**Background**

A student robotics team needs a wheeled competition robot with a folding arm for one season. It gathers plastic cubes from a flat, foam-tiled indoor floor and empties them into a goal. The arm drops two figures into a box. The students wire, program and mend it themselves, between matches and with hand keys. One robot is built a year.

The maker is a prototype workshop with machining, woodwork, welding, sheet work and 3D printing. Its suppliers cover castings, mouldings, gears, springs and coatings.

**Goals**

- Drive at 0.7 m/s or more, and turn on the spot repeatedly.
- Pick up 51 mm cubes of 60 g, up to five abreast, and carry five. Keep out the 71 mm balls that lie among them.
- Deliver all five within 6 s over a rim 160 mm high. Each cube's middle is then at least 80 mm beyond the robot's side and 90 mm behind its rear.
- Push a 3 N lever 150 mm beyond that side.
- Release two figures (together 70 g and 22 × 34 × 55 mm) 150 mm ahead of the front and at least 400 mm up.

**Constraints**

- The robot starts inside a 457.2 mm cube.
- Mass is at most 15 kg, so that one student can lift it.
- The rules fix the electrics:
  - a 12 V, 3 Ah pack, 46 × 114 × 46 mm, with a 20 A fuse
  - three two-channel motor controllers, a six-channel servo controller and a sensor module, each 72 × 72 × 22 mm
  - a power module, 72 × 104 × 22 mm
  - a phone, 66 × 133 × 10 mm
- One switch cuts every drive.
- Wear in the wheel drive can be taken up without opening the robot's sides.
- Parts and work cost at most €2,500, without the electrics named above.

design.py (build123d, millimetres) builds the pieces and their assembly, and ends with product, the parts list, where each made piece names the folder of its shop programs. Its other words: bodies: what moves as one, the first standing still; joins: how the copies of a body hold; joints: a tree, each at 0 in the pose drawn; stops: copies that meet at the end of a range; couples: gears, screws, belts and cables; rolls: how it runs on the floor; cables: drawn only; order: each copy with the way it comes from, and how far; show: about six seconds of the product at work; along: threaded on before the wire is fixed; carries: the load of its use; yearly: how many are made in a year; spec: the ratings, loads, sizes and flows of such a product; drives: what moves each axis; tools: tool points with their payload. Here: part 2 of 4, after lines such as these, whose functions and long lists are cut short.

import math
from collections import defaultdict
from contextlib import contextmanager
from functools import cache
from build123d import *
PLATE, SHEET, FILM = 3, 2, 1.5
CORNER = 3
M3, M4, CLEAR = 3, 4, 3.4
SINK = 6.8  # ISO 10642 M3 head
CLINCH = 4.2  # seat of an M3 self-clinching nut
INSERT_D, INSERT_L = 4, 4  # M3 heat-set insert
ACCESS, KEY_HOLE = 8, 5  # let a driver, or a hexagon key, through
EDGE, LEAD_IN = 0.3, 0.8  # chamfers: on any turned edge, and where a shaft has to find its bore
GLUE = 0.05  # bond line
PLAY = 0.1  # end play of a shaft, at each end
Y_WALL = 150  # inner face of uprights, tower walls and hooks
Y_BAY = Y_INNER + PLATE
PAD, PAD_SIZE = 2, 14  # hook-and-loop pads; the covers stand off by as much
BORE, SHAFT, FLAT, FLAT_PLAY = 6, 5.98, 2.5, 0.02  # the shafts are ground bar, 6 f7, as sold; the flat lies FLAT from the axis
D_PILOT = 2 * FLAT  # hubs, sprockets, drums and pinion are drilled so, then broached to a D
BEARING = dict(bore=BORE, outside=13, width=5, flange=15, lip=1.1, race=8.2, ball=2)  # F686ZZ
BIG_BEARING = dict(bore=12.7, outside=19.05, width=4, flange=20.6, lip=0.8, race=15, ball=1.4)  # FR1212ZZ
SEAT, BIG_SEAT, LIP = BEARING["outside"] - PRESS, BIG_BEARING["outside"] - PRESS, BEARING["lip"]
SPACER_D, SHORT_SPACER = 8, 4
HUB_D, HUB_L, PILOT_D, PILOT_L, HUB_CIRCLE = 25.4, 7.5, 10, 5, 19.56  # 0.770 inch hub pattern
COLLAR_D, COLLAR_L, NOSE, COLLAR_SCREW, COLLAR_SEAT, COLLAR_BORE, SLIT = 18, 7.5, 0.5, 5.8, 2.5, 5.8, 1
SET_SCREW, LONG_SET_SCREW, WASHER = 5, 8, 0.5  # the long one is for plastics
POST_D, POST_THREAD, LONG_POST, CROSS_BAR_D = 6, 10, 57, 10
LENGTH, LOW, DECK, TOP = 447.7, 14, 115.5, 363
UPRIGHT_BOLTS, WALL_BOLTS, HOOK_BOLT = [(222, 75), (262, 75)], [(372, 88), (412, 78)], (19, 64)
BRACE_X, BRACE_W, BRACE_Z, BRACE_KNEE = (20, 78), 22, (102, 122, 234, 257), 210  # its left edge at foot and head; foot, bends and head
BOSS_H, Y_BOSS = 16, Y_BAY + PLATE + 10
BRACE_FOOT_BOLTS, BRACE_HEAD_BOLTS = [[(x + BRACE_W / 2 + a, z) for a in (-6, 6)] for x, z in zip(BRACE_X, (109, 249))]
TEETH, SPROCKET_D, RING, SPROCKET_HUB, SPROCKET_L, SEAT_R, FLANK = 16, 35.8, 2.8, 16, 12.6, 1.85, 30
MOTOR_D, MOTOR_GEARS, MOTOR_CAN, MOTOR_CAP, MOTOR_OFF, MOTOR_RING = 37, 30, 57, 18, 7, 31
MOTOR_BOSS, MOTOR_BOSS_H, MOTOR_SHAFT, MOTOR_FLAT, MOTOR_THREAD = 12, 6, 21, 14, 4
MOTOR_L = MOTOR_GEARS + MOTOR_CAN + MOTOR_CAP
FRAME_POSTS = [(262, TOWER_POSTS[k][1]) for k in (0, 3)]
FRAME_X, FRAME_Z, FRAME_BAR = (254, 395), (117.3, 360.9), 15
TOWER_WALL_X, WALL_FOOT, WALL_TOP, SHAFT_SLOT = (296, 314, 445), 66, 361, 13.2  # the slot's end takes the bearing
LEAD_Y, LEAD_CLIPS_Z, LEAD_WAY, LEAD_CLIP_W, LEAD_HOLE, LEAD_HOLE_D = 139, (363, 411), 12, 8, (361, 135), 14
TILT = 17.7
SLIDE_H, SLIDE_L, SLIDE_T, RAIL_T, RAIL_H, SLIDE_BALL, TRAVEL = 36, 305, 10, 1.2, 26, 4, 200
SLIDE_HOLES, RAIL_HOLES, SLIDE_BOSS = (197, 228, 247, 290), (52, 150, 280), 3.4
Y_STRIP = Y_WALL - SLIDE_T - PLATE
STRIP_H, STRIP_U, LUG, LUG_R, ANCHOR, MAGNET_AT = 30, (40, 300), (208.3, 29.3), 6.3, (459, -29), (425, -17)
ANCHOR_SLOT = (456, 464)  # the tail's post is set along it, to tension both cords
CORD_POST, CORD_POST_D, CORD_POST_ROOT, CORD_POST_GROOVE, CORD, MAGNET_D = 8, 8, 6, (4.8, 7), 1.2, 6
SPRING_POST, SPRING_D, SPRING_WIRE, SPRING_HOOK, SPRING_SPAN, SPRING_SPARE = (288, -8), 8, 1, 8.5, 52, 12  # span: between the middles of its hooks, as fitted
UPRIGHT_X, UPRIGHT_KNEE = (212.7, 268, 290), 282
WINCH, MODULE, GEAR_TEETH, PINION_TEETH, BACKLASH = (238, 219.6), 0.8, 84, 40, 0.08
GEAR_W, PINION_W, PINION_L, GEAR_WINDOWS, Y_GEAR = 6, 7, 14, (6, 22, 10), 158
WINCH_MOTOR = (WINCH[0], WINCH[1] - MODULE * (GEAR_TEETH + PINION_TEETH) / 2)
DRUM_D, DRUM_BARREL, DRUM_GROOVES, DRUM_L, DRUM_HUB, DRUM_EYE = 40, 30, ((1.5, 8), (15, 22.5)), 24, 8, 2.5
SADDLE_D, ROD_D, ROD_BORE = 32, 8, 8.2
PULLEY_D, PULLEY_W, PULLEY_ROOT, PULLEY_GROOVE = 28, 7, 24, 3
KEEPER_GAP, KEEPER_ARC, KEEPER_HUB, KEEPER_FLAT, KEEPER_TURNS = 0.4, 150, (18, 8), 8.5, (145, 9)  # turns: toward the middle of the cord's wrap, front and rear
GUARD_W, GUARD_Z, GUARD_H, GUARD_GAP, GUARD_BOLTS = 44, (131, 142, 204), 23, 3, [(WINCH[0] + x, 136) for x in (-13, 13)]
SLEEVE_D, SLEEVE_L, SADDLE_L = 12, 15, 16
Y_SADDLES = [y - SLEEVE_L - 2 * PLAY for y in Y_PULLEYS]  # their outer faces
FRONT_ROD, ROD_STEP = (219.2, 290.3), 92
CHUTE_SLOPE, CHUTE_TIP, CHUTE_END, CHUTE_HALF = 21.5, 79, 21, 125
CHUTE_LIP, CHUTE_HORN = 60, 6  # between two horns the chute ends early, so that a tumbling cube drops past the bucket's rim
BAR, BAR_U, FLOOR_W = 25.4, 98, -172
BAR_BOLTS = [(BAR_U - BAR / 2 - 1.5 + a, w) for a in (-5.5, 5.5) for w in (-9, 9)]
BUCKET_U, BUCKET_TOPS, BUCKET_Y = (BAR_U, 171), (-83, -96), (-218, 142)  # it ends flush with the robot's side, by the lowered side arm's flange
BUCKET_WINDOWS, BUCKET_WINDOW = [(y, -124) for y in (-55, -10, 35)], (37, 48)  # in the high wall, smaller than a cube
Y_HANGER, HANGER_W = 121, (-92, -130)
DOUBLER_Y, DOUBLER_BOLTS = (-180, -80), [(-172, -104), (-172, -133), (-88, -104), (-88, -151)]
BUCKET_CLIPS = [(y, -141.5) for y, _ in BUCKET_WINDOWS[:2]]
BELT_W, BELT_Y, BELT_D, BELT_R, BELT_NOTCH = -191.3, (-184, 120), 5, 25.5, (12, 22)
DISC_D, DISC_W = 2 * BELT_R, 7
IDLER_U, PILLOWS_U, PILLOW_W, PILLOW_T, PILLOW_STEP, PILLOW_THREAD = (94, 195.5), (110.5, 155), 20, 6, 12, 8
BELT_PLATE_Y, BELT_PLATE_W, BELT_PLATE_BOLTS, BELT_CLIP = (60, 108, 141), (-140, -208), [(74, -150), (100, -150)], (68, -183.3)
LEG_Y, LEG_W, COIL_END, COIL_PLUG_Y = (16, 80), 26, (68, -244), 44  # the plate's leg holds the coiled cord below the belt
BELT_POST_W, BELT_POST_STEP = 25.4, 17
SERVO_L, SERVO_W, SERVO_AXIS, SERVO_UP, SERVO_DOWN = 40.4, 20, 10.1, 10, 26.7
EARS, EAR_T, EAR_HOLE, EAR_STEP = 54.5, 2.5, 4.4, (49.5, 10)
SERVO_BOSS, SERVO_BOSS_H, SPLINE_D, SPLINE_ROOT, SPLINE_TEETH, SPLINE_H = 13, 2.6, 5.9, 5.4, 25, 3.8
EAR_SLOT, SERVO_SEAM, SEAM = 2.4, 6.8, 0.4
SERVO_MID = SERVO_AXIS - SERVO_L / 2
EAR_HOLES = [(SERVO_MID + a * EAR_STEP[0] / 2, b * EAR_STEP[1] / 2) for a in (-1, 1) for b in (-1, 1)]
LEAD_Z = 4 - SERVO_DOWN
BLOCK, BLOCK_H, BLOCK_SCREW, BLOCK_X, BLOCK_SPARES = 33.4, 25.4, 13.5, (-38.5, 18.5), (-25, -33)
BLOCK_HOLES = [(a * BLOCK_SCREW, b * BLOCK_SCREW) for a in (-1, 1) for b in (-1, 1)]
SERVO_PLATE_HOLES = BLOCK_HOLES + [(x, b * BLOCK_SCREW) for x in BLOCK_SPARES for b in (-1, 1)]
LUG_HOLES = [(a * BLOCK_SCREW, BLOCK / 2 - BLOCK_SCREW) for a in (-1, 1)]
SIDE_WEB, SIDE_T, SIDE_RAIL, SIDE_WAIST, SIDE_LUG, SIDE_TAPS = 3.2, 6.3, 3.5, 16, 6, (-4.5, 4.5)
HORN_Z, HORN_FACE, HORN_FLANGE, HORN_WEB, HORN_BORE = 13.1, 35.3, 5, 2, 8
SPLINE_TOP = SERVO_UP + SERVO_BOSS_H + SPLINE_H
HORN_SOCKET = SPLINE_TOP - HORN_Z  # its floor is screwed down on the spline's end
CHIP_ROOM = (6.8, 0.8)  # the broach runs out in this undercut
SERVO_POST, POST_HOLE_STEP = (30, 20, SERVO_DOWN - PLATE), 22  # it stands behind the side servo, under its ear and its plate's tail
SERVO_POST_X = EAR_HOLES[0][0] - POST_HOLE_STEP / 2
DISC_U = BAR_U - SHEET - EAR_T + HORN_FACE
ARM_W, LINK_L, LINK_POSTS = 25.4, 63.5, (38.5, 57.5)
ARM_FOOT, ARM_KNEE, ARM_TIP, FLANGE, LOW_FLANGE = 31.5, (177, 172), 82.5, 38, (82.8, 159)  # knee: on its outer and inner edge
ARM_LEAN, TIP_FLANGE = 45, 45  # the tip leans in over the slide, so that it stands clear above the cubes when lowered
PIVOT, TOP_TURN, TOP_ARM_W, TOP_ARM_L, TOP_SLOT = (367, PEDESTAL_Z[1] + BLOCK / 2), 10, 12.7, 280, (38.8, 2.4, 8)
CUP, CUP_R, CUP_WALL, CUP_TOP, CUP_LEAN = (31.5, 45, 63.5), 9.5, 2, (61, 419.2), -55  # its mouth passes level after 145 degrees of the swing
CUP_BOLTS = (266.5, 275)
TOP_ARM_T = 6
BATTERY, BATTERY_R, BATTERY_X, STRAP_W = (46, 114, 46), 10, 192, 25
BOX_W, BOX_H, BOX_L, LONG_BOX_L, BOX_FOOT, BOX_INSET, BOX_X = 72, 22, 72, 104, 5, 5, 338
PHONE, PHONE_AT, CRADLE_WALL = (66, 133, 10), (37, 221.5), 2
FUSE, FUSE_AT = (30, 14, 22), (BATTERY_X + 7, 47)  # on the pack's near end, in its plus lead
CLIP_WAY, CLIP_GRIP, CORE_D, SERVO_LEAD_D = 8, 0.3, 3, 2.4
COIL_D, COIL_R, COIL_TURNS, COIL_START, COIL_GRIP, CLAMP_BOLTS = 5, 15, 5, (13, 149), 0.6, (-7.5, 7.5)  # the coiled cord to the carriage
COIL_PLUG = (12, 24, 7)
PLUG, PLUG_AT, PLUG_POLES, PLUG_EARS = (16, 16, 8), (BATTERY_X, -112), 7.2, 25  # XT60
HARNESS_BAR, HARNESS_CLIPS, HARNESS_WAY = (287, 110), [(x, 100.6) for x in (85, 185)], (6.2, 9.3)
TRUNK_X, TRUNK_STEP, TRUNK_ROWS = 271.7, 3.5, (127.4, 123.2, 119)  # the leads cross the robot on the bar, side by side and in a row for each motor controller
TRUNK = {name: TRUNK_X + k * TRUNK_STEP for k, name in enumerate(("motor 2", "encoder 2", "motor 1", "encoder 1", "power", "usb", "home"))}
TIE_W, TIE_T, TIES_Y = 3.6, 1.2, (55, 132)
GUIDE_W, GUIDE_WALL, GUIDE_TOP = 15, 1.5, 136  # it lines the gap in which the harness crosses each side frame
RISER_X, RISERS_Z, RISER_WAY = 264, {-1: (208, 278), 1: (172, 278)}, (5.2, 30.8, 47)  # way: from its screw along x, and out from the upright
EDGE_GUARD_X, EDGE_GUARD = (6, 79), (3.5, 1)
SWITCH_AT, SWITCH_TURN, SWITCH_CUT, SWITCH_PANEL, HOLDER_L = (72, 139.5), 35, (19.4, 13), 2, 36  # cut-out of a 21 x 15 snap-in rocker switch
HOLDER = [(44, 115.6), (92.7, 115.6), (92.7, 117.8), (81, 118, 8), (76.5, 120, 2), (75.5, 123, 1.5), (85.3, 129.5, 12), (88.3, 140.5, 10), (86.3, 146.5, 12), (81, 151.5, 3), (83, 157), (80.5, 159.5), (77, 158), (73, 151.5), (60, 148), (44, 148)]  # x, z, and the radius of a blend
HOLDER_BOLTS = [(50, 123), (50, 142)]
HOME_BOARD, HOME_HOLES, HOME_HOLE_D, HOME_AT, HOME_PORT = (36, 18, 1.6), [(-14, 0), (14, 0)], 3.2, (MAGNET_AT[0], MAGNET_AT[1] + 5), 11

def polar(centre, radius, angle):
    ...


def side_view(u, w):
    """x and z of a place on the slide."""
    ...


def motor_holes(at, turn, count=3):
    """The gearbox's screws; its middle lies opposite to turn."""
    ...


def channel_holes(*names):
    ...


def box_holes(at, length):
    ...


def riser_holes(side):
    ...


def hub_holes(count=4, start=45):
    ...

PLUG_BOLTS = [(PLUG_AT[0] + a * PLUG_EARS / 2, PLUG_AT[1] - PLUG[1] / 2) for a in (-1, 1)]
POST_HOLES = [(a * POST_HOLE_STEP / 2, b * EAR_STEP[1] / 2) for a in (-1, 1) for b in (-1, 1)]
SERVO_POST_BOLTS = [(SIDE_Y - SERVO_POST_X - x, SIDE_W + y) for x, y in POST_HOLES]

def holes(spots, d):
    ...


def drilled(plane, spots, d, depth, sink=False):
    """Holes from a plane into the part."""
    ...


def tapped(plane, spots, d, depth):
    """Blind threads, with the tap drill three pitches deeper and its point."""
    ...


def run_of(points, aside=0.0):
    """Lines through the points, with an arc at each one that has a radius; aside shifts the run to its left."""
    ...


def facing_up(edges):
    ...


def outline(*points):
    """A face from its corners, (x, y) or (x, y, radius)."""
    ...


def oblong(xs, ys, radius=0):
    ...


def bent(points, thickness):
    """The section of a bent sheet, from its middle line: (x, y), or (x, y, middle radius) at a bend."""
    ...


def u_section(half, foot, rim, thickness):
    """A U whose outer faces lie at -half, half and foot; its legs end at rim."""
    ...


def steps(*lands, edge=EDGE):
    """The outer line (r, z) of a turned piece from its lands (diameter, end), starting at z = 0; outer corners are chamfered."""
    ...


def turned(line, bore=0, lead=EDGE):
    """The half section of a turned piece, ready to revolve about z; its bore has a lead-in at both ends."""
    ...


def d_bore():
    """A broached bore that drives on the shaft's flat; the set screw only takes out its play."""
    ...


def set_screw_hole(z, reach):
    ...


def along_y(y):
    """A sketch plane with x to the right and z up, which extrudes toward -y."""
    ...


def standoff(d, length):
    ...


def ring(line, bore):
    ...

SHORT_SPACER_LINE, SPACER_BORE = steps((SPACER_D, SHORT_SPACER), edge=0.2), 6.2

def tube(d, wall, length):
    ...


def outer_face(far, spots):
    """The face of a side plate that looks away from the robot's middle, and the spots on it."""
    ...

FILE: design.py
# ---------------------------------------------------------------- winch, slides and chute

def upright(far):
    left, right, head = UPRIGHT_X
    peak = side_view(0, SLIDE_H / 2)
    top = lambda x: peak[1] - (x - peak[0]) * math.tan(math.radians(TILT))
    with BuildPart() as plate:
        with BuildSketch():
            add(outline((left, WALL_FOOT, CORNER), (right, WALL_FOOT, CORNER), (right, UPRIGHT_KNEE, 10), (head, UPRIGHT_KNEE + 20, 10), (head, WALL_TOP, CORNER), (FRAME_X[0], WALL_TOP, CORNER), (FRAME_X[0], top(FRAME_X[0])), (left, top(left))))
            holes([WINCH], SEAT)
            holes([side_view(u, 0) for u in SLIDE_HOLES[1:]] + UPRIGHT_BOLTS + FRAME_POSTS + channel_holes("middle"), CLEAR)
            holes(riser_holes(1 if far else -1), M3)
            if far:
                holes([WINCH_MOTOR], MOTOR_BOSS + 0.3)
                holes(motor_holes(WINCH_MOTOR, 90), CLEAR)
                holes(GUARD_BOLTS, M3)
        extrude(amount=PLATE)
        drilled(*outer_face(far, [FRONT_ROD]), CLEAR, PLATE, sink=True)
    return plate.part


def make_near_upright():
    return upright(False)


def make_far_upright():
    return upright(True)


def gear_face(teeth):
    """Involute teeth of 20 degrees, one of them on +x."""
    r, angle = MODULE * teeth / 2, math.radians(20)
    involute = lambda a: math.tan(a) - a
    half = lambda at: math.degrees((math.pi * MODULE / 2 - BACKLASH) / 2 / r + involute(angle) - involute(math.acos(min(1, r * math.cos(angle) / at))))
    radii, edges = (r - 1.25 * MODULE, r, r + MODULE), []
    for k in range(teeth):
        mid = 360 * k / teeth
        up, down = [[polar((0, 0), at, mid + way * half(at)) for at in radii[::-way]] for way in (-1, 1)]
        edges += [Edge.make_three_point_arc(*up), Edge.make_line(up[-1], down[0]), Edge.make_three_point_arc(*down)]
        edges.append(Edge.make_line(down[-1], polar((0, 0), radii[0], mid + 360 / teeth - half(radii[0]))))
    return facing_up(edges)


GEAR_HOLES = [polar((0, 0), GEAR_WINDOWS[1], 360 * k / GEAR_WINDOWS[0]) for k in range(GEAR_WINDOWS[0])]
GEAR_LINE = steps((MODULE * (GEAR_TEETH + 2), GEAR_W), edge=0)
PINION_LINE = steps((MODULE * (PINION_TEETH + 2), PINION_W), (SPROCKET_HUB, PINION_L), edge=0)


def make_gear():
    with BuildPart() as gear:
        revolve(turned(GEAR_LINE, PILOT_D))
        extrude(gear_face(GEAR_TEETH), GEAR_W, mode=Mode.INTERSECT)
        drilled(Plane.XY.offset(GEAR_W), hub_holes(), CLEAR, GEAR_W, sink=True)
        drilled(Plane.XY.offset(GEAR_W), GEAR_HOLES, GEAR_WINDOWS[2], GEAR_W)
    return gear.part


def make_pinion():
    with BuildPart() as pinion:
        revolve(turned(PINION_LINE, D_PILOT, LEAD_IN))
        extrude(d_bore(), PINION_L, mode=Mode.SUBTRACT)
        extrude(gear_face(PINION_TEETH), PINION_L, mode=Mode.INTERSECT)
        set_screw_hole((PINION_W + PINION_L) / 2, SPROCKET_HUB / 2)
    return pinion.part


def make_gear_guard():  # keeps fingers out of the mesh
    (foot, floor, top), xs = GUARD_Z, lambda inset: [WINCH[0] + a * (GUARD_W / 2 - inset) for a in (-1, 1)]
    with BuildPart() as guard:
        with BuildSketch():
            add(oblong(xs(0), (foot, top), CORNER))
        extrude(amount=GUARD_H)
        with BuildSketch(Plane.XY.offset(SHEET)):
            add(oblong(xs(SHEET), (floor, WINCH[1]), CORNER))
            with Locations(WINCH):
                Circle(GEAR_LINE[0][0] + GUARD_GAP)
        extrude(amount=GUARD_H, mode=Mode.SUBTRACT)
        drilled(Plane.YX.offset(PLATE - GUARD_H), [p[::-1] for p in GUARD_BOLTS], CLEAR, PLATE, sink=True)
        drilled(Plane.XY.offset(GUARD_H - PLATE), GUARD_BOLTS, SINK, GUARD_H)
    return guard.part


DRUM_R = (DRUM_BARREL + CORD) / 2
DRUM_EYE_AT = (-(DRUM_D + DRUM_BARREL) / 4, 0)
DRUM_LINE = steps((SPACER_D, NOSE), *[land for a, b in DRUM_GROOVES for land in ((DRUM_D, a), (DRUM_BARREL, b))], (DRUM_D, DRUM_L), (SPROCKET_HUB, DRUM_L + DRUM_HUB), edge=0)


def make_drum():
    with BuildPart() as drum:
        revolve(turned(DRUM_LINE, D_PILOT, LEAD_IN))
        extrude(d_bore(), DRUM_L + DRUM_HUB, mode=Mode.SUBTRACT)
        drilled(Plane.XY.offset(DRUM_L), [DRUM_EYE_AT], DRUM_EYE, DRUM_L)  # the cords are tied here
        set_screw_hole(DRUM_L + DRUM_HUB / 2, SPROCKET_HUB / 2)
    return drum.part


PULLEY_LINE = steps((PULLEY_D, (PULLEY_W - PULLEY_GROOVE) / 2), (PULLEY_ROOT, (PULLEY_W + PULLEY_GROOVE) / 2), (PULLEY_D, PULLEY_W))
SLEEVE_LINE, SADDLE_LINE = steps((SLEEVE_D, SLEEVE_L)), steps((SADDLE_D, SADDLE_L))


def make_cord_pulley():
    return ring(PULLEY_LINE, ROD_BORE)


def make_sleeve():
    return ring(SLEEVE_LINE, ROD_BORE)


def make_cord_keeper():  # its rim stands over the pulley's groove, closer than the cord is thick
    with BuildPart() as keeper:
        revolve(turned(steps(KEEPER_HUB, (SLEEVE_D, SLEEVE_L - SHEET), (SADDLE_D, SLEEVE_L)), ROD_BORE))
        with BuildSketch(Plane.XZ.rotated((0, 0, -KEEPER_ARC / 2))):
            add(oblong((PULLEY_D / 2 + KEEPER_GAP, SADDLE_D / 2), (SLEEVE_L - 1, SLEEVE_L + PULLEY_W - 0.5)))
        revolve(revolution_arc=KEEPER_ARC)
        with Locations((KEEPER_FLAT, 0, 0)):
            Box(KEEPER_HUB[0], *KEEPER_HUB, align=(Align.MIN, Align.CENTER, Align.MIN), mode=Mode.SUBTRACT)
        drilled(Plane.YZ.offset(KEEPER_FLAT), [(0, KEEPER_HUB[1] / 2)], INSERT_D, KEEPER_FLAT)
    return keeper.part


def make_saddle():
    with BuildPart() as saddle:
        revolve(turned(SADDLE_LINE, ROD_BORE))
        drilled(Plane.YZ.offset(SADDLE_D / 2), [(0, SADDLE_L / 2)], M3, SADDLE_D / 2)
        drilled(Plane.ZY.offset(SADDLE_D / 2), [(SADDLE_L / 2, 0)], M4, SADDLE_D / 2)
    return saddle.part


def make_front_rod():  # screwed between the uprights, which it ties
    return standoff(ROD_D, 2 * Y_WALL)


def make_rear_rod():  # screwed between the tower walls
    return standoff(ROD_D, 2 * Y_WALL)


CHUTE_BOLTS = [(x, a * (y - SADDLE_L / 2)) for x, y in zip((0, ROD_STEP), Y_SADDLES) for a in (-1, 1)]


def make_chute():
    """x runs up the slope from the front rod."""
    with BuildPart() as chute:
        with BuildSketch():
            add(oblong((-CHUTE_TIP, ROD_STEP + CHUTE_END), (-CHUTE_HALF, CHUTE_HALF), 1))
            add(oblong((-2 * CHUTE_TIP, -CHUTE_LIP), (CHUTE_HORN - CHUTE_HALF, CHUTE_HALF - CHUTE_HORN), CHUTE_HORN), mode=Mode.SUBTRACT)
        extrude(amount=PLATE)
        drilled(Plane.XY.offset(PLATE), CHUTE_BOLTS, CLEAR, PLATE, sink=True)
    return chute.part


def strip_sinks(far):
    """The screws of the hanging bar and of the spring's post lie flush under the runner."""
    return outer_face(far, [*BAR_BOLTS, SPRING_POST])


def carriage_strip(far):
    (front, back), h, (u, w), (slack, taut) = STRIP_U, STRIP_H / 2, LUG, ANCHOR_SLOT
    with BuildPart() as strip:
        with BuildSketch():
            add(outline((front, -h, CORNER), (back, -h, 20), (slack - 20, ANCHOR[1] - 6, 20), (taut + 6, ANCHOR[1] - 6, 5), (taut + 6, -12, 5), (back + 12, 0, 8), (back, h, 8),
                        (u + LUG_R, h), (u + LUG_R, w + LUG_R, LUG_R - 0.1), (u - LUG_R, w + LUG_R, LUG_R - 0.1), (u - LUG_R, h + 2, 6), (u - LUG_R - 12, h), (front, h, CORNER)))
            holes([LUG] + [(x, 0) for x in RAIL_HOLES], CLEAR)
            with Locations(((slack + taut) / 2, ANCHOR[1])):
                SlotCenterToCenter(taut - slack, CLEAR, mode=Mode.SUBTRACT)
            if not far:
                holes([MAGNET_AT], MAGNET_D + 4 * GLUE)
        extrude(amount=PLATE)
        drilled(*strip_sinks(far), CLEAR, PLATE, sink=True)
    return strip.part


def make_near_carriage_strip():
    return carriage_strip(False)


def make_far_carriage_strip():
    return carriage_strip(True)


CORD_POST_LINE = steps((CORD_POST_D, CORD_POST_GROOVE[0]), (CORD_POST_ROOT, CORD_POST_GROOVE[1]), (CORD_POST_D, CORD_POST), edge=0)


def make_cord_post():
    with BuildPart() as post:
        revolve(turned(CORD_POST_LINE))
        drilled(Plane.XY.offset(CORD_POST), [(0, 0)], M3, CORD_POST)
    return post.part


# ---------------------------------------------------------------- bucket

def bar_holes(side):
    """The holes in the leg on the carriage strip and in the leg on the bucket, each with its face."""
    strip, bucket = [(BAR_U - u, w) for u, w in BAR_BOLTS], [(Y_STRIP - Y_HANGER, w) for w in HANGER_W]
    on_x, on_y = (strip, bucket)[::side]
    return [(Plane.XZ, on_x), (Plane.ZY, [p[::-1] for p in on_y])]


def hanging_bar(side):
    with BuildPart() as bar:
        with BuildSketch(Plane.XY.offset(FLOOR_W)):
            add(outline((0, 0), (BAR, 0), (BAR, PLATE), (PLATE, PLATE), (PLATE, BAR), (0, BAR)))
        extrude(amount=STRIP_H / 2 - FLOOR_W)
        for plane, spots in bar_holes(side):
            drilled(plane, spots, CLEAR, PLATE)
    return bar.part


def make_near_hanging_bar():
    return hanging_bar(-1)


def make_far_hanging_bar():
    return hanging_bar(1)


HANGER_BOLTS = [(a * Y_HANGER, w) for a in (-1, 1) for w in HANGER_W]
HANGER_ACCESS = [(y, w) for y, w in HANGER_BOLTS if w < BUCKET_TOPS[1]]
BELT_POST_U = DISC_U - HORN_FACE + BLOCK_H + PLATE - PILLOW_T  # its bearing stands where a servo block's does
PILLOW_BOLTS = [(u + PILLOW_T / 2, y + a * apart / 2) for u, y, apart in [*[(u, BELT_Y[0], PILLOW_STEP) for u in PILLOWS_U], (PILLOWS_U[1], BELT_Y[1], PILLOW_STEP), (BELT_POST_U, BELT_Y[1], BELT_POST_STEP)] for a in (-1, 1)]
# Every screw in the bucket is countersunk, so that the cubes slide along smooth walls
BUCKET_SINKS = [
    (Plane.XY.offset(FLOOR_W + PLATE), PILLOW_BOLTS),
    (Plane.YZ.offset(BUCKET_U[0] + PLATE), HANGER_BOLTS + BELT_PLATE_BOLTS),
    (Plane.ZY.offset(PLATE - BUCKET_U[1]), [p[::-1] for p in DOUBLER_BOLTS + BUCKET_CLIPS]),
]


def make_bucket():  # of aluminium, since its floor alone carries the low wall and the side arm
    (left, right), t = BUCKET_U, PLATE / 2
    with BuildPart() as bucket:
        with BuildSketch(along_y(BUCKET_Y[1])):  # round bends
            add(bent([(left + t, BUCKET_TOPS[0]), (left + t, FLOOR_W + t, 3 * t), (right - t, FLOOR_W + t, 3 * t), (right - t, BUCKET_TOPS[1])], PLATE))
        extrude(amount=BUCKET_Y[1] - BUCKET_Y[0])
        with BuildSketch(Plane.XY.offset(FLOOR_W)):
            with Locations((DISC_U + DISC_W / 2, BELT_Y[0])):
                SlotOverall(2 * BELT_NOTCH[1] + 2, BELT_NOTCH[0], rotation=90)  # the floor stays closed beyond the idler
            with Locations((DISC_U + DISC_W / 2, BELT_Y[1] + BELT_NOTCH[1])):
                RectangleRounded(BELT_NOTCH[0], 4 * BELT_NOTCH[1], CORNER)
        extrude(amount=PLATE, mode=Mode.SUBTRACT)
        with BuildSketch(Plane.YZ.offset(left)):
            with Locations(*BUCKET_WINDOWS):
                RectangleRounded(*BUCKET_WINDOW, 6)
        extrude(amount=PLATE, mode=Mode.SUBTRACT)
        for plane, spots in BUCKET_SINKS:
            drilled(plane, spots, CLEAR, PLATE, sink=True)
        drilled(Plane.YZ.offset(left + PLATE), DOUBLER_BOLTS, ACCESS, PLATE)
        drilled(Plane.YZ.offset(right), HANGER_ACCESS + BELT_PLATE_BOLTS, ACCESS, PLATE)
    return bucket.part


def make_doubler():  # lies outside the bucket, and spreads the side arm's load over its wall
    with BuildPart() as plate:
        with BuildSketch():
            add(oblong(DOUBLER_Y, (FLOOR_W, BUCKET_TOPS[1]), CORNER))
            holes(HANGER_ACCESS[:1], ACCESS)
            holes(DOUBLER_BOLTS, M3)
        extrude(amount=PLATE)
        drilled(Plane.YX, [(w, y) for y, w in SERVO_POST_BOLTS], CLEAR, PLATE, sink=True)
    return plate.part


def pillow_holes(apart):
    return [(PILLOW_T / 2, a * apart / 2) for a in (-1, 1)]


def pillow(wide, seat, apart):
    top = FLOOR_W - BELT_W
    with BuildPart() as post:
        with BuildSketch():
            Circle(wide / 2)
            add(oblong((-wide / 2, wide / 2), (0, top)))
            holes([(0, 0)], seat)
        extrude(amount=PILLOW_T)
        tapped(Plane.ZX.offset(top), pillow_holes(apart), M3, PILLOW_THREAD)
    return post.part


def make_pillow_post():
    return pillow(PILLOW_W, SEAT, PILLOW_STEP)


def make_belt_post():  # its bearing keeps the belt's pull off the servo's spline
    return pillow(BELT_POST_W, BIG_SEAT, BELT_POST_STEP)


STUB_PILOT, STUB_NECK = 10, 7
STUB_SEAT = STUB_PILOT + PILLOWS_U[1] + PILLOW_T + LIP - BEARING["width"] - PLAY - DISC_U
STUB_LINE = steps((HORN_BORE - 0.05, STUB_PILOT), (PILOT_D - 0.05, STUB_PILOT + DISC_W), (STUB_NECK, STUB_SEAT), (SHAFT, STUB_SEAT + BEARING["width"] + 1))


def make_stub_shaft():  # centres the driving disc on its hub shaft, and bears it in a second post
    return ring(STUB_LINE, 0)


DISC_LINE, DISC_GROOVE = steps((DISC_D, DISC_W)), BELT_D / 2 + 0.05


def make_belt_disc():
    with BuildPart() as disc:
        revolve(turned(DISC_LINE, PILOT_D))
        with Locations((0, 0, DISC_W / 2)):
            Torus(BELT_R, DISC_GROOVE, mode=Mode.SUBTRACT)
        drilled(Plane.XY.offset(DISC_W), hub_holes(), CLEAR, DISC_W, sink=True)
    return disc.part


def servo_window():
    with Locations((SERVO_MID, 0)):
        RectangleRounded(SERVO_L + 0.5, SERVO_W + 0.5, 1, mode=Mode.SUBTRACT)
    holes(EAR_HOLES, CLEAR)


def make_belt_servo_plate():
    inner, step, outer = [y - BELT_Y[1] for y in BELT_PLATE_Y]
    top, foot, floor = [w - BELT_W for w in (*BELT_PLATE_W, FLOOR_W - 1)]
    (toe, heel), (sole, instep) = [y - BELT_Y[1] for y in LEG_Y], [COIL_END[1] - BELT_W + a * LEG_W / 2 for a in (-1, 1)]
    with BuildPart() as plate:
        with BuildSketch():
            add(outline((inner, instep, CORNER), (toe, instep, CORNER), (toe, sole, CORNER), (heel, sole, CORNER), (heel, foot, CORNER), (outer, foot, CORNER), (outer, floor, CORNER), (step, floor, 1), (step, top, CORNER), (inner, top, CORNER)))
            servo_window()
            with Locations((SERVO_MID, 0)):
                Rectangle(EARS + 1, 2.4, mode=Mode.SUBTRACT)  # for the ears' ribs
            holes([(y - BELT_Y[1], w - BELT_W) for y, w in [*BELT_PLATE_BOLTS, BELT_CLIP, *[(COIL_END[0], COIL_END[1] + a) for a in CLAMP_BOLTS]]], CLEAR)
        extrude(amount=SHEET)
    return plate.part


# ---------------------------------------------------------------- servo blocks and arms

TAIL_HOLES = [(SERVO_POST_X + x, y) for x, y in POST_HOLES[:2]]


def servo_plate(tail):
    long, wide, _ = SERVO_POST
    with BuildPart() as plate:
        with BuildSketch():
            add(oblong(BLOCK_X, (-BLOCK / 2, BLOCK / 2), CORNER))
            with Locations((BLOCK_X[0] + 2, 0), (BLOCK_X[1] - 3, 0)):
                Circle(4.5)
            if tail:
                add(oblong((SERVO_POST_X - long / 2, 0), (-wide / 2, wide / 2), 1))
                holes(TAIL_HOLES, CLEAR)
            servo_window()
            holes(SERVO_PLATE_HOLES, CLEAR)
        extrude(amount=PLATE)
    return plate.part


def make_servo_plate():
    return servo_plate(False)


def make_side_servo_plate():
    return servo_plate(True)


def side_plate_outline():
    x, waist, near, far = BLOCK / 2, SIDE_WAIST / 2, SIDE_RAIL, BLOCK_H - SIDE_RAIL
    return outline((-x, 0), (x, 0), (x, near), (waist, near, 3.5), (waist, far, 3.5), (x, far), (x, BLOCK_H), (-x, BLOCK_H), (-x, far), (-waist, far, 3.5), (-waist, near, 3.5), (-x, near))


def make_block_side():
    with BuildPart() as side:
        extrude(side_plate_outline(), SIDE_T)
        with Locations((0, BLOCK_H / 2, SIDE_WEB)):
            Box(BLOCK - 2 * SIDE_LUG, BLOCK_H, SIDE_T, align=(Align.CENTER, Align.CENTER, Align.MIN), mode=Mode.SUBTRACT)
        drilled(Plane.XZ, LUG_HOLES, M3, BLOCK_H)
        drilled(Plane.XY.offset(SIDE_WEB), [(x, BLOCK_H / 2) for x in SIDE_TAPS], M3, SIDE_WEB)
    return side.part


def make_bearing_plate():
    with BuildPart() as plate:
        with BuildSketch():
            RectangleRounded(BLOCK, BLOCK, 1)
            with PolarLocations(0, 4):
                add(outline((BLOCK / 2 + 1, -11), (BLOCK / 2 + 1, 11), (12.8, 6, 2), (12.8, -6, 2)), mode=Mode.SUBTRACT)
            holes([(0, 0)], BIG_SEAT)
            holes(BLOCK_HOLES, CLEAR)
        extrude(amount=PLATE)
    return plate.part


def spline(grow=0.0):
    """The corners of the 25-tooth servo spline."""
    return [polar((0, 0), (SPLINE_ROOT if k % 2 else SPLINE_D) / 2 + grow, k * 180 / SPLINE_TEETH) for k in range(2 * SPLINE_TEETH)]


HORN_L, SPLINE_PLAY = HORN_FACE - HORN_Z, 0.02
HUB_SHAFT_LINE = steps((BIG_BEARING["bore"] - 0.02, HORN_L - HORN_FLANGE - 0.6), (14.5, HORN_L - HORN_FLANGE), (HUB_D, HORN_L))


def make_hub_shaft():
    with BuildPart() as shaft:
        revolve(turned(HUB_SHAFT_LINE))
        drilled(Plane.XY.offset(HORN_L), [(0, 0)], HORN_BORE, HORN_L - HORN_SOCKET - HORN_WEB)
        drilled(Plane.XY.offset(HORN_L), [(0, 0)], CLEAR, HORN_L)
        extrude(outline(*spline(SPLINE_PLAY)), HORN_SOCKET, mode=Mode.SUBTRACT)
        drilled(Plane.XY.offset(HORN_SOCKET), [(0, 0)], *CHIP_ROOM)
        drilled(Plane.XY.offset(HORN_L), hub_holes(8), M3, HORN_FLANGE)
    return shaft.part


def make_servo_post():
    with BuildPart() as post:
        Box(*SERVO_POST, align=(Align.CENTER, Align.CENTER, Align.MIN))
        drilled(Plane.XY.offset(SERVO_POST[2]), POST_HOLES, M3, SERVO_POST[2])
    return post.part

def make_link_plate():
    with BuildPart() as link:
        with BuildSketch():
            add(oblong((-ARM_W / 2, LINK_L), (-ARM_W / 2, ARM_W / 2), CORNER))
            holes([(0, 0)], HORN_BORE)
            holes(hub_holes() + [(x, 0) for x in LINK_POSTS], CLEAR)
        extrude(amount=PLATE)
    return link.part


def make_side_arm():
    """x runs up the arm and y inward; the flanges stand to +z."""
    half, t = ARM_W / 2, PLATE / 2
    knee = Location((ARM_KNEE[0], -half), ARM_LEAN)
    root = ARM_TIP - 4 * t - 4  # the tip's flange is bent off 4 beyond this
    tip = [tuple((knee * Pos(root, y)).position)[:2] for y in (0, TIP_FLANGE)]
    with BuildPart() as arm:
        with BuildSketch():
            add(outline((ARM_FOOT, -half, CORNER), (ARM_KNEE[0], -half, 16), *tip, (ARM_KNEE[1], half, 6), (ARM_FOOT, half, CORNER)))
        extrude(amount=PLATE)
        drilled(Plane.XY.offset(PLATE), [(x, 0) for x in LINK_POSTS], CLEAR, PLATE, sink=True)
        with BuildSketch(Plane.YZ.offset(LOW_FLANGE[0])):
            add(bent([(1 - half, t), (-half - 3 * t, t, 3 * t), (-half - 3 * t, PLATE + FLANGE)], PLATE))
        extrude(amount=LOW_FLANGE[1] - LOW_FLANGE[0])
        with BuildSketch(Plane(knee * along_y(TIP_FLANGE).location)):  # a round bend
            add(bent([(root, t), (ARM_TIP - t, t, 3 * t), (ARM_TIP - t, PLATE + FLANGE)], PLATE))
        extrude(amount=TIP_FLANGE)
    return arm.part


TOP_ARM_HOLES = hub_holes(2, 0) + [(x, 0) for x in CUP_BOLTS]


def make_top_arm():
    with BuildPart() as arm:
        with BuildSketch():
            add(oblong((-13.7, TOP_ARM_L), (-TOP_ARM_W / 2, TOP_ARM_W / 2), 5))
            holes([(0, 0)], SPACER_BORE)
            holes(TOP_ARM_HOLES, CLEAR)
            with Locations((TOP_SLOT[0], 0)):
                SlotOverall(TOP_SLOT[2], TOP_SLOT[1], rotation=90, mode=Mode.SUBTRACT)
        extrude(amount=TOP_ARM_T)
    return arm.part


CUP_PLACE = Location((CUP_TOP[0], 0, CUP_TOP[1]), (0, CUP_LEAN, 0))


def make_cup():
    wide, deep, high = CUP
    bolts = [(CUP_PLACE.inverse() * Pos(x, 0, z)).position for x, z in (polar(PIVOT, r, 180 + TOP_TURN) for r in CUP_BOLTS)]
    with BuildPart() as cup:
        with BuildSketch():
            RectangleRounded(wide, deep, CUP_R)
        extrude(amount=-high)
        with BuildSketch():
            RectangleRounded(wide - 2 * CUP_WALL, deep - 2 * CUP_WALL, CUP_R - CUP_WALL)
        extrude(amount=CUP_WALL - high, mode=Mode.SUBTRACT)
        drilled(along_y(deep / 2 - 2 * CUP_WALL), [(p.X, p.Z) for p in bolts], CLEAR, 2 * CUP_WALL)
    return cup.part


# ---------------------------------------------------------------- holders for the electrics

def make_switch_holder():
    place = Location(SWITCH_AT, SWITCH_TURN)
    with BuildPart() as holder:
        with BuildSketch():
            add(outline(*[(*p, 0.8)[:3] for p in HOLDER]))
            with Locations(place):
                Rectangle(*SWITCH_CUT, mode=Mode.SUBTRACT)
        extrude(amount=HOLDER_L)
        with BuildSketch(Plane.XY.offset(SWITCH_PANEL)):
            with Locations(place):
                Rectangle(SWITCH_CUT[0] + 2, SWITCH_CUT[1])  # the switch's clips spring out here
        extrude(amount=HOLDER_L, mode=Mode.SUBTRACT)
        drilled(Plane.XY.offset(HOLDER_L), HOLDER_BOLTS, 2.3, 11)
    return holder.part


def make_phone_cradle():
    wide, high, thick = PHONE
    bolts, boss = [(PHONE_AT[0] - x, z - PHONE_AT[1]) for x, z in BRACE_HEAD_BOLTS], Y_BOSS - Y_BAY - PLATE
    with BuildPart() as cradle:
        with BuildSketch():
            RectangleRounded(wide + 2 * CRADLE_WALL + 0.6, high + 2 * CRADLE_WALL, CORNER)
        extrude(amount=thick + 2 * CRADLE_WALL + 0.3)
        with BuildSketch():
            add(oblong((PHONE_AT[0] - BRACE_X[1] - BRACE_W, 0), [bolts[0][1] + a * BOSS_H / 2 for a in (-1, 1)], CORNER))  # for the brace
        extrude(amount=boss)
        drilled(Plane.XY.offset(boss), bolts, 2.3, boss - 1)
        with Locations((0, CRADLE_WALL, CRADLE_WALL)):
            Box(wide + 0.6, high + 2 * CRADLE_WALL, thick + 0.3, align=(Align.CENTER, Align.CENTER, Align.MIN), mode=Mode.SUBTRACT)
            Box(wide - 6, high + 2 * CRADLE_WALL, 2 * thick, align=(Align.CENTER, Align.CENTER, Align.MIN), mode=Mode.SUBTRACT)
        with Locations((0, -high / 2, CRADLE_WALL)):
            Box(16, 3 * CRADLE_WALL, 2 * thick, align=(Align.CENTER, Align.CENTER, Align.MIN), mode=Mode.SUBTRACT)  # micro USB plug
        with BuildSketch():
            with GridLocations(1, 60, 1, 2):
                RectangleRounded(40, 44, 6)
        extrude(amount=CRADLE_WALL, mode=Mode.SUBTRACT)
    return cradle.part


def cable_saddle(wide, high):
    """The face that it is screwed to closes its way."""
    half = wide / 2 + 1.3
    with BuildPart() as clip:
        with BuildSketch():
            add(outline((-4, 0), (CLIP_WAY + half, 0), (CLIP_WAY + half, high + 2, 2), (CLIP_WAY - half, high + 2, 2), (CLIP_WAY - half, 2), (-4, 2)))
            add(oblong((CLIP_WAY - wide / 2, CLIP_WAY + wide / 2), (-1, high), 0.5), mode=Mode.SUBTRACT)
        extrude(amount=4, both=True)
        drilled(Plane.XZ, [(0, 0)], CLEAR, 2)
    return clip.part


def make_cable_clip():  # grips one servo lead
    return cable_saddle(SERVO_LEAD_D + CLIP_GRIP, SERVO_LEAD_D - CLIP_GRIP)


def make_core_clip():  # grips the supply's two cores on the tray
    return cable_saddle(2 * CORE_D + CLIP_GRIP, CORE_D - CLIP_GRIP)


def make_cord_clamp():  # its two screws squeeze the coiled cord's jacket
    r, high, end = COIL_D / 2, COIL_D - COIL_GRIP, CLAMP_BOLTS[1] + 3.5
    with BuildPart() as clamp:
        with BuildSketch():
            add(outline((-end, 0), (end, 0), (end, SHEET), (r + 1.6, SHEET), (r + 1.6, high + 2, 2), (-r - 1.6, high + 2, 2), (-r - 1.6, SHEET), (-end, SHEET)))
            add(outline((-r, -1), (r, -1), (r, high, r - 0.1), (-r, high, r - 0.1)), mode=Mode.SUBTRACT)
        extrude(amount=4, both=True)
        drilled(Plane.XZ, [(x, 0) for x in CLAMP_BOLTS], CLEAR, SHEET)
    return clamp.part


def make_harness_guide():  # covers the edges of inner plate, upright and tower wall; the harness bar pins it
    left, right, eye = UPRIGHT_X[1] + PLAY, TOWER_WALL_X[0] - PLAY, CROSS_BAR_D / 2 + PLAY + GUIDE_WALL
    with BuildPart() as guide:
        with BuildSketch(Plane.YZ.offset(left)):
            add(outline((-GUIDE_W / 2, DECK - 3), (GUIDE_W / 2, DECK - 3), (GUIDE_W / 2, DECK + GUIDE_WALL, 3), (-GUIDE_W / 2, DECK + GUIDE_WALL, 3)))
        extrude(amount=right - left)
        with BuildSketch(Plane.XY.offset(DECK - 3)):
            add([oblong((x, x + GUIDE_WALL), (-GUIDE_W / 2, GUIDE_W / 2), 0.7) for x in (left, right - GUIDE_WALL)])
        extrude(amount=GUIDE_TOP - DECK + 3)
        with BuildSketch(Plane.XZ):
            with Locations(HARNESS_BAR):
                Circle(eye)
        extrude(amount=1.5 * PLATE, both=True)
        drilled(along_y(-GUIDE_W / 2), [HARNESS_BAR], CROSS_BAR_D + 2 * PLAY, GUIDE_W)
        with Locations((HARNESS_BAR[0], 0, DECK)):
            Box(2 * (right - left), PLATE + 3 * PLAY, DECK, align=(Align.CENTER, Align.CENTER, Align.MAX), mode=Mode.SUBTRACT)
    return guide.part


def make_riser_clip():  # the leads rise through it to the modules
    left, right, out = RISER_WAY
    with BuildPart() as clip:
        with BuildSketch():
            add(outline((-3.5, 0), (right + 2, 0, 2), (right + 2, out + 2, 4), (left - 2, out + 2, 4), (left - 2, PLATE), (-3.5, PLATE)))
            add(oblong((left, right), (PLATE + 1, out), 2), mode=Mode.SUBTRACT)
        extrude(amount=3.5, both=True)
        drilled(Plane.XZ, [(0, 0)], CLEAR, PLATE)
    return clip.part


def make_harness_clip():  # grips two 14 AWG cores, a USB lead and two servo leads
    return cable_saddle(*HARNESS_WAY)


def make_lead_clip():  # a servo lead snaps into it
    with BuildPart() as clip:
        with BuildSketch():
            add(oblong((0, LEAD_WAY + 3), (-LEAD_CLIP_W / 2, LEAD_CLIP_W / 2), 1))
            holes([(LEAD_WAY, 0)], 2.6)
            add(oblong((LEAD_WAY, 2 * LEAD_WAY), (-1, 1)), mode=Mode.SUBTRACT)
        extrude(amount=LEAD_CLIP_W / 2, both=True)
        drilled(Plane.ZY, [(0, 0)], 2.3, 9)
    return clip.part


def make_home_board():
    with BuildPart() as board:
        with BuildSketch():
            RectangleRounded(*HOME_BOARD[:2], 1)
            holes(HOME_HOLES, HOME_HOLE_D)
        extrude(amount=HOME_BOARD[2])
    return board.part


# ---------------------------------------------------------------- bought parts

UP = (Align.CENTER, Align.CENTER, Align.MIN)
DOWN = (Align.CENTER, Align.CENTER, Align.MAX)


def hexagon(z, flats):
    return Pos(0, 0, z) * outline(*[polar((0, 0), flats / math.sqrt(3), 60 * k) for k in range(6)])


def make_screw(head, length):
    top, line = {"button": (1.65, [(2.85, 0), (2.85, 0.3), (2.5, 1.3, 2), (1.3, 1.65)]), "cap": (3, [(2.75, 0), (2.75, 2.7), (2.45, 3)]), "pan": (2.4, [(2.8, 0), (2.8, 2.1, 1.1), (1.2, 2.4)]), "sunk": (0, [(3.36, 0)])}[head]
    with BuildPart() as screw:
        revolve(Plane.XZ * outline((0, -length), (1.15, -length), (M3 / 2, 0.35 - length), (M3 / 2, -1.86 if head == "sunk" else 0), *line, (0, top)))
        extrude(hexagon(top, 2.5 if head == "cap" else 2), -1.1, mode=Mode.SUBTRACT)
    return screw.part


def make_tapping_screw():
    with BuildPart() as screw:
        revolve(Plane.XZ * outline((0, -9.5), (0.3, -9.5), (1.45, -7.2), (1.45, 0), (2.75, 0), (2.75, 1.4), (1.8, 2.4), (0, 2.4)))
    return screw.part


def make_set_screw(length):
    with BuildPart() as screw:
        revolve(Plane.XZ * outline((0, -length), (1.5, -length), (M4 / 2, 0.5 - length), (M4 / 2, 0), (0, 0)))
        extrude(hexagon(0, 2), -2, mode=Mode.SUBTRACT)
    return screw.part


def make_lock_nut():
    with BuildPart() as nut:
        extrude(hexagon(0, 5.5), 2.4)
        Cylinder(2.5, 4, align=UP)
        Cylinder(M3 / 2, 4, align=UP, mode=Mode.SUBTRACT)
    return nut.part


def make_clinch_nut():
    with BuildPart() as nut:
        Cylinder(3.15, 1.5, align=UP)
        Cylinder(CLINCH / 2, 0.9, align=DOWN)
        Cylinder(M3 / 2, 4, mode=Mode.SUBTRACT)
    return nut.part


def make_insert():
    with BuildPart() as insert:
        Cylinder(INSERT_D / 2, INSERT_L, align=DOWN)
        Cylinder(M3 / 2, INSERT_L, align=DOWN, mode=Mode.SUBTRACT)
    return insert.part


def make_grommet(d, panel):
    hole, lip, barb = d / 2, 0.8 + 0.06 * d, 0.2 + 0.025 * d
    bore, flange = 0.75 * hole, 1.25 * hole
    with BuildPart() as grommet:
        revolve(Plane.XZ * outline((bore, lip, 0.4), (bore, -panel - lip), (hole - barb, -panel - lip), (hole + barb, -panel), (hole, -panel), (hole, 0), (flange, 0), (flange, lip, 0.8)))
    return grommet.part


def make_washer():
    return tube(7, 1.9, WASHER)


def ball_row(width, lip, race, ball, play=0.0):
    """The section of a bearing's balls, drawn as one ring."""
    middle, half = lip - width / 2, ball / 2 + play
    return Plane.XZ * oblong((race / 2, race / 2 + 1.5 * half), (middle - half, middle + half))


def outer_ring(bore, outside, width, flange, lip, race, ball):
    """The flange's seat lies on z = 0, the flange above it."""
    with BuildPart() as part:
        revolve(Plane.XZ * outline((race / 2 + 0.1, lip - width + 0.3), (outside / 2 - 1, lip - width + 0.3), (outside / 2 - 1, lip - width), (outside / 2, lip - width), (outside / 2, 0), (flange / 2, 0), (flange / 2, lip), (outside / 2 - 1, lip), (outside / 2 - 1, lip - 0.3), (race / 2 + 0.1, lip - 0.3)))
        revolve(ball_row(width, lip, race, ball, 0.03), mode=Mode.SUBTRACT)
    return part.part


def inner_ring(bore, outside, width, flange, lip, race, ball):
    with BuildPart() as part:
        revolve(Plane.XZ * oblong((bore / 2, race / 2), (lip - width, lip)))
        revolve(ball_row(width, lip, race, ball))
    return part.part


MOTOR_PLUGS = {"power": 8, "encoder": -8}  # across the end cap


def make_gear_motor():
    with BuildPart() as motor:
        with Locations((-MOTOR_OFF, 0, 0)):
            Cylinder(MOTOR_D / 2, MOTOR_GEARS, align=DOWN)
            Cylinder(MOTOR_D / 2 - 0.6, MOTOR_GEARS + MOTOR_CAN, align=DOWN)
            Cylinder(MOTOR_D / 2 - 1.5, MOTOR_L, align=DOWN)  # encoder cap
        fillet(motor.edges().group_by(Axis.Z)[0], 3)
        with Locations(*[(-MOTOR_OFF, y, -MOTOR_L) for y in MOTOR_PLUGS.values()]):
            Box(10, 7, 5, align=DOWN)  # keyed sockets
        drilled(Plane.XY, motor_holes((0, 0), 0, 6), M3, MOTOR_THREAD)
        Cylinder(MOTOR_BOSS / 2, MOTOR_BOSS_H, align=UP)
        Cylinder(BORE / 2 + 0.03, 2 * MOTOR_BOSS_H, mode=Mode.SUBTRACT)
    return motor.part


def make_motor_shaft():
    with BuildPart() as shaft:
        with Locations((0, 0, MOTOR_SHAFT)):
            Cylinder(BORE / 2, MOTOR_SHAFT + MOTOR_BOSS_H - 0.1, align=DOWN)
        chamfer(shaft.edges().group_by(Axis.Z)[-1], 0.4)
        with Locations((FLAT, 0, MOTOR_SHAFT)):
            Box(BORE, BORE, MOTOR_FLAT, align=(Align.MIN, Align.CENTER, Align.MAX), mode=Mode.SUBTRACT)
    return shaft.part


def make_servo_case():
    end = SERVO_AXIS - SERVO_L
    with BuildPart() as case:
        with BuildSketch(Plane.XZ):
            add(outline((end, -SERVO_DOWN, 1), (SERVO_AXIS, -SERVO_DOWN, 1), (SERVO_AXIS, SERVO_UP, 1), (end + 6, SERVO_UP), (end, SERVO_UP - 3)))
        extrude(amount=SERVO_W / 2, both=True)
        with BuildSketch(Plane.XY.offset(-SERVO_DOWN)):
            add(oblong((end, SERVO_AXIS), (-SERVO_W / 2, SERVO_W / 2), 1.2))
        extrude(amount=SERVO_DOWN + SERVO_UP, mode=Mode.INTERSECT)
        with BuildSketch():
            with Locations((SERVO_MID, 0)):
                RectangleRounded(EARS, SERVO_W - 1, 2)
            holes(EAR_HOLES, EAR_HOLE)
            with Locations(*[(x + math.copysign(EAR_HOLE / 2, x), y) for x, y in EAR_HOLES]):
                Rectangle(EAR_HOLE, EAR_SLOT, mode=Mode.SUBTRACT)  # the holes are open to the ears' ends
        extrude(amount=EAR_T)
        with BuildSketch(Plane.XZ):
            add(outline((SERVO_MID - EARS / 2, EAR_T), (SERVO_MID + EARS / 2, EAR_T), (SERVO_AXIS, EAR_T + 2), (end, EAR_T + 2)))  # ribs of the ears
        extrude(amount=0.7, both=True)
        with BuildSketch(Plane.XY.offset(SERVO_SEAM)):
            add(oblong((end - 1, SERVO_AXIS + 1), (-SERVO_W, SERVO_W), 1))
            add(oblong((end + SEAM, SERVO_AXIS - SEAM), (SEAM - SERVO_W / 2, SERVO_W / 2 - SEAM), 1), mode=Mode.SUBTRACT)
        extrude(amount=-SEAM, mode=Mode.SUBTRACT)  # seam of the gear cover
        with Locations((0, 0, SERVO_UP)):
            Cylinder(SERVO_W / 2 - 1.5, SERVO_BOSS_H / 2, align=UP)
            Cylinder(SERVO_BOSS / 2, SERVO_BOSS_H, align=UP)
        drilled(Plane.XY.offset(SERVO_UP + SERVO_BOSS_H), [(0, 0)], SPLINE_D + 0.1, 4)
        with Locations((SERVO_AXIS, 0, LEAD_Z)):
            Box(2, 4.5, 2, mode=Mode.SUBTRACT)  # the lead comes out here
    return case.part


def make_servo_output():
    with BuildPart() as output:
        with Locations((0, 0, SERVO_UP + SERVO_BOSS_H)):
            Cylinder(SPLINE_D / 2, 3.9, align=DOWN)
        extrude(Pos(0, 0, SPLINE_TOP) * outline(*spline()), -SPLINE_H)
        drilled(Plane.XY.offset(SPLINE_TOP), [(0, 0)], M3, 6)
    return output.part


BALL_W, BALL_Z = (SLIDE_H / 2 - RAIL_T + RAIL_H / 2) / 2, 5


def make_slide_rail():
    """x runs back from the front end, z from the mounting face to the carriage."""
    with BuildPart() as rail:
        with BuildSketch(Plane.YZ):
            add(u_section(SLIDE_H / 2, 0, SLIDE_T - 1.5, RAIL_T))
        extrude(amount=SLIDE_L)
        with BuildSketch(Plane.YZ.offset(4)):
            with Locations((-BALL_W, BALL_Z), (BALL_W, BALL_Z)):
                Circle(SLIDE_BALL / 2 + 0.3)  # the rows of balls, drawn as bars
        extrude(amount=SLIDE_L - 10)
        with Locations((SLIDE_L, 0, 0)):
            Box(RAIL_T, RAIL_H - 8, SLIDE_T - 1.5, align=(Align.MAX, Align.CENTER, Align.MIN))  # stop, shut
        with Locations(*[(SLIDE_L - 2 * RAIL_T - 1 - TRAVEL, a * 6.5, 0) for a in (-1, 1)]):
            Box(3, 4, 6, align=(Align.MAX, Align.CENTER, Align.MIN))  # stop, open
        with Locations(*[(u, 0, 0) for u in SLIDE_HOLES]):
            Cylinder(2.8, SLIDE_BOSS, align=UP)
            Cylinder(M3 / 2, SLIDE_BOSS, align=UP, mode=Mode.SUBTRACT)
    return rail.part


def make_slide_runner():
    with BuildPart() as rail:
        with BuildSketch(Plane.YZ):
            add(u_section(RAIL_H / 2, SLIDE_T, 2.2, RAIL_T))
            holes([(-BALL_W, BALL_Z), (BALL_W, BALL_Z)], SLIDE_BALL + 0.7)
        extrude(amount=SLIDE_L - RAIL_T)
        with Locations(*[(SLIDE_L - RAIL_T, a * 6.5, SLIDE_T) for a in (-1, 1)]):
            Box(RAIL_T + 1, 4, 7, align=(Align.MAX, Align.CENTER, Align.MAX))  # meets the stops
        with Locations(*[(u, 0, SLIDE_T) for u in RAIL_HOLES]):
            Cylinder(2.8, SLIDE_BOSS, align=DOWN)
            Cylinder(M3 / 2, SLIDE_BOSS, align=DOWN, mode=Mode.SUBTRACT)
    return rail.part


def make_round_belt():
    span = BELT_Y[1] - BELT_Y[0]
    with BuildPart() as belt:
        with BuildSketch(Plane.YZ):
            with Locations((BELT_R, 0), (-BELT_R, 0)):
                Circle(BELT_D / 2)
        extrude(amount=span)
        for x, way in ((0, 1), (span, -1)):
            with BuildSketch(Plane.YZ.offset(x)):
                with Locations((way * BELT_R, 0)):
                    Circle(BELT_D / 2)
            revolve(axis=Axis((x, 0, 0), (0, 0, 1)), revolution_arc=180)
    return belt.part


# Sockets along a module's -x edge: y, z, width
MOTOR_SOCKETS = {name: (-16 + 17.5 * k, z, 10) for z, tier in ((9, ("power", "motor 1", "motor 2")), (17, ("usb", "encoder 1", "encoder 2"))) for k, name in enumerate(tier)}
SERVO_SOCKETS = {"power": (-20, 11, 10), "usb": (-7, 11, 8), **{f"servo {k + 1}": (4 + 9 * (k % 3), 9 + 8 * (k // 3), 7) for k in range(6)}}
SENSOR_SOCKETS = {"usb": (-18, 11, 8), **{f"input {k + 1}": (-4 + 11 * k, 11, 8) for k in range(3)}}
POWER_SOCKETS = {**{name: (-36 + 14.4 * k, 9, 10) for k, name in enumerate(("power 4", "battery", "spare", "power 3", "power 2", "power 1"))}, **{name: (-36 + 14.4 * k, 17, 8) for k, name in enumerate(("usb 4", "phone", "usb 5", "usb 3", "usb 2", "usb 1"))}}
SOCKET_L, SOCKET_OUT, SOCKET_H, BOARD_Z = 14, 3, 6, 4.4


def module_case(length, sockets):
    with BuildPart() as case:
        with BuildSketch():
            RectangleRounded(BOX_W, length, 4)
        extrude(amount=BOX_H)
        with Locations((0, 0, 2)):
            Box(BOX_W - 3, length - 4 * BOX_INSET - 3, BOX_H - 3.5, align=UP, mode=Mode.SUBTRACT)
        with Locations(*[(x, y, BOX_FOOT) for x, y in box_holes((0, 0), length + 2)]):
            Box(2 * BOX_INSET + 1, 2 * BOX_INSET + 1, BOX_H, align=UP, mode=Mode.SUBTRACT)
        drilled(Plane.XY.offset(BOX_FOOT), box_holes((0, 0), length), CLEAR, BOX_FOOT)
        for y, z, wide in sockets.values():
            with Locations((-BOX_W / 2, y, z)):
                Box(2 * (SOCKET_L - SOCKET_OUT), wide, SOCKET_H, mode=Mode.SUBTRACT)
    return case.part


def module_board(length, sockets):
    with BuildPart() as board:
        with Locations((0, 0, BOARD_Z)):
            Box(BOX_W - 3, length - 4 * BOX_INSET - 3, 1.6, align=UP)
        with Locations((8, 0, BOARD_Z + 1.6)):
            with GridLocations(20, (length - 30) / 2, 2, 2):
                Box(10, 10, 2.5, align=UP)  # processor and drivers
            with GridLocations(1, length - 36, 1, 2):
                Cylinder(4, 10, align=UP)  # capacitors
        for y, z, wide in sockets.values():
            with Locations((-BOX_W / 2 - SOCKET_OUT, y, z)):
                Box(SOCKET_L, wide, SOCKET_H, align=(Align.MIN, Align.CENTER, Align.CENTER))
            with Locations((-BOX_W / 2 + 9, y, BOARD_Z)):
                Box(3, wide / 2, z - BOARD_Z, align=UP)
    return board.part


def make_battery():
    wide, long, high = BATTERY
    with BuildPart() as pack:
        with BuildSketch(Plane.XZ):
            add(oblong((-wide / 2, wide / 2), (0, high), BATTERY_R))
        extrude(amount=long / 2, both=True)
    return pack.part


def make_battery_strap():
    """It goes round battery and tray; z = 0 is the tray's upper face."""
    x, top = BATTERY[0] / 2, PAD + BATTERY[2]
    loop = lambda out: outline((-x - out, -FILM - out, 0.5 + out), (x + out, -FILM - out, 0.5 + out), (x + out, top + out, BATTERY_R + out), (-x - out, top + out, BATTERY_R + out))
    with BuildPart() as strap:
        with BuildSketch(Plane.XZ):
            add(loop(FILM))
            add(loop(0), mode=Mode.SUBTRACT)
        extrude(amount=STRAP_W / 2, both=True)
    return strap.part


def make_phone_strap():
    x, y, t = PHONE[0] / 2 + CRADLE_WALL + 0.3 + FILM / 2, PHONE[1] / 2 + CRADLE_WALL + FILM / 2, FILM
    with BuildPart() as strap:
        with BuildSketch(Plane.XY.offset(CRADLE_WALL)):
            add(bent([(-x, y - 30), (-x, y, CORNER + t / 2), (x, y, CORNER + t / 2), (x, y - 30)], t))
        extrude(amount=PHONE[2])
    return strap.part


def make_fuse_holder():
    with BuildPart() as holder:
        with BuildSketch():
            RectangleRounded(*FUSE[:2], 2)
        extrude(amount=FUSE[2])
        with Locations((0, 0, FUSE[2])):
            Box(19, 5, 4, align=UP)  # the blade fuse
    return holder.part


def plug_nose(play):
    """Two bevelled corners key it."""
    x, z = PLUG[0] / 2 - 1.2 + play, PLUG[2] / 2 - 1.2 + play
    return Plane.XZ * Pos(0, PLUG[2] / 2) * outline((-x, -z), (x - 2, -z), (x, 2 - z), (x, z - 2), (x - 2, z), (-x, z))


def make_battery_socket():
    with BuildPart() as socket:
        Box(*PLUG, align=(Align.CENTER, Align.MAX, Align.MIN))
        with BuildSketch():
            with Locations((0, -PLUG[1] / 2)):
                SlotCenterToCenter(PLUG_EARS, 8)
            holes([(x - PLUG_AT[0], y - PLUG_AT[1]) for x, y in PLUG_BOLTS], CLEAR)
        extrude(amount=2)
        extrude(plug_nose(0.1), PLUG[1] / 2, dir=(0, -1, 0), mode=Mode.SUBTRACT)
    return socket.part


def make_battery_plug():
    with BuildPart() as plug:
        Box(PLUG[0], PLUG[1] / 2, PLUG[2], align=(Align.CENTER, Align.MIN, Align.MIN))
        extrude(plug_nose(0), PLUG[1] / 2, dir=(0, -1, 0))
    return plug.part


def coil_plug_nose(play):
    """A bevelled corner keys it."""
    x, z = COIL_PLUG[0] / 2 - 1 + play, COIL_PLUG[2] / 2 - 1 + play
    return Plane.XZ * Pos(0, COIL_PLUG[2] / 2) * outline((-x, -z), (x, -z), (x, z - 1.5), (x - 1.5, z), (-x, z))


def make_cord_socket():
    with BuildPart() as socket:
        Box(*COIL_PLUG, align=(Align.CENTER, Align.MAX, Align.MIN))
        extrude(coil_plug_nose(0.1), COIL_PLUG[1] / 3, dir=(0, -1, 0), mode=Mode.SUBTRACT)
    return socket.part


def make_cord_plug():
    wide, long, high = COIL_PLUG
    with BuildPart() as plug:
        Box(wide, long / 3, high, align=(Align.CENTER, Align.MIN, Align.MIN))
        extrude(coil_plug_nose(0), long / 3, dir=(0, -1, 0))
        with Locations((0, 1, high)):
            Box(4, 10, 1.5, align=UP)  # its latch
    return plug.part


def make_edge_guard():
    leg, thick = EDGE_GUARD
    with BuildPart() as guard:
        with BuildSketch(Plane.YZ):
            add(outline((0, 0), (PLATE, 0), (PLATE, thick), (-thick, thick, thick), (-thick, -leg), (0, -leg)))
        extrude(amount=EDGE_GUARD_X[1] - EDGE_GUARD_X[0])
    return guard.part


def make_cord_spring():
    """As it is fitted: z runs from the middle of one hook to that of the other, and the coils are drawn as a tube."""
    r = (SPRING_D - SPRING_WIRE) / 2
    with BuildPart() as spring:
        with BuildSketch(Plane.XY.offset(SPRING_HOOK)):
            Circle(SPRING_D / 2 + 0.05)
            Circle(SPRING_D / 2 - SPRING_WIRE - 0.05, mode=Mode.SUBTRACT)
        extrude(amount=SPRING_SPAN - 2 * SPRING_HOOK)
        for z, way in ((0, 1), (SPRING_SPAN, -1)):
            with BuildSketch(Plane.XY.offset(z)):
                with Locations((way * r, 0)):
                    Circle(SPRING_WIRE / 2)
            end = spring.pending_faces[0]
            extrude(amount=way * (SPRING_HOOK + 1))
            revolve(end, Axis((0, 0, z), (0, 1, 0)), 180)
    return spring.part


def cable_tie(first):
    """Round the harness bar and the leads from the column first on."""
    left, right, top, r = TRUNK[first] - 2.1, TRUNK["home"] + 1.6, TRUNK_ROWS[0] + 2.1, CROSS_BAR_D / 2
    one, other = 145, 80  # the ways in which it leaves the bar
    foot = polar(HARNESS_BAR, -r / math.sin(math.radians(one - other) / 2), (one + other) / 2)
    rise = lambda x, way: (x, foot[1] + (x - foot[0]) * math.tan(math.radians(way)), 2)
    inside = [(TRUNK["power"], top), (left, top, 2), rise(left, one), (*foot, r), rise(right, other), (right, top, 1.5), (TRUNK["power"], top)]
    with BuildPart() as tie:
        with BuildSketch(Plane.XZ):
            add(facing_up(run_of(inside, -TIE_T)))
            add(facing_up(run_of(inside)), mode=Mode.SUBTRACT)
        extrude(amount=TIE_W / 2, both=True)
        with Locations((TRUNK["usb"], 0, top)):
            Box(6, 6, 4.5, align=UP)  # its head
    return tie.part


def make_phone():
    with BuildPart() as phone:
        with BuildSketch():
            RectangleRounded(*PHONE[:2], 8)
        extrude(amount=PHONE[2])
        with Locations((0, 2, PHONE[2])):
            Box(56, 100, 0.4, mode=Mode.SUBTRACT)  # screen
    return phone.part
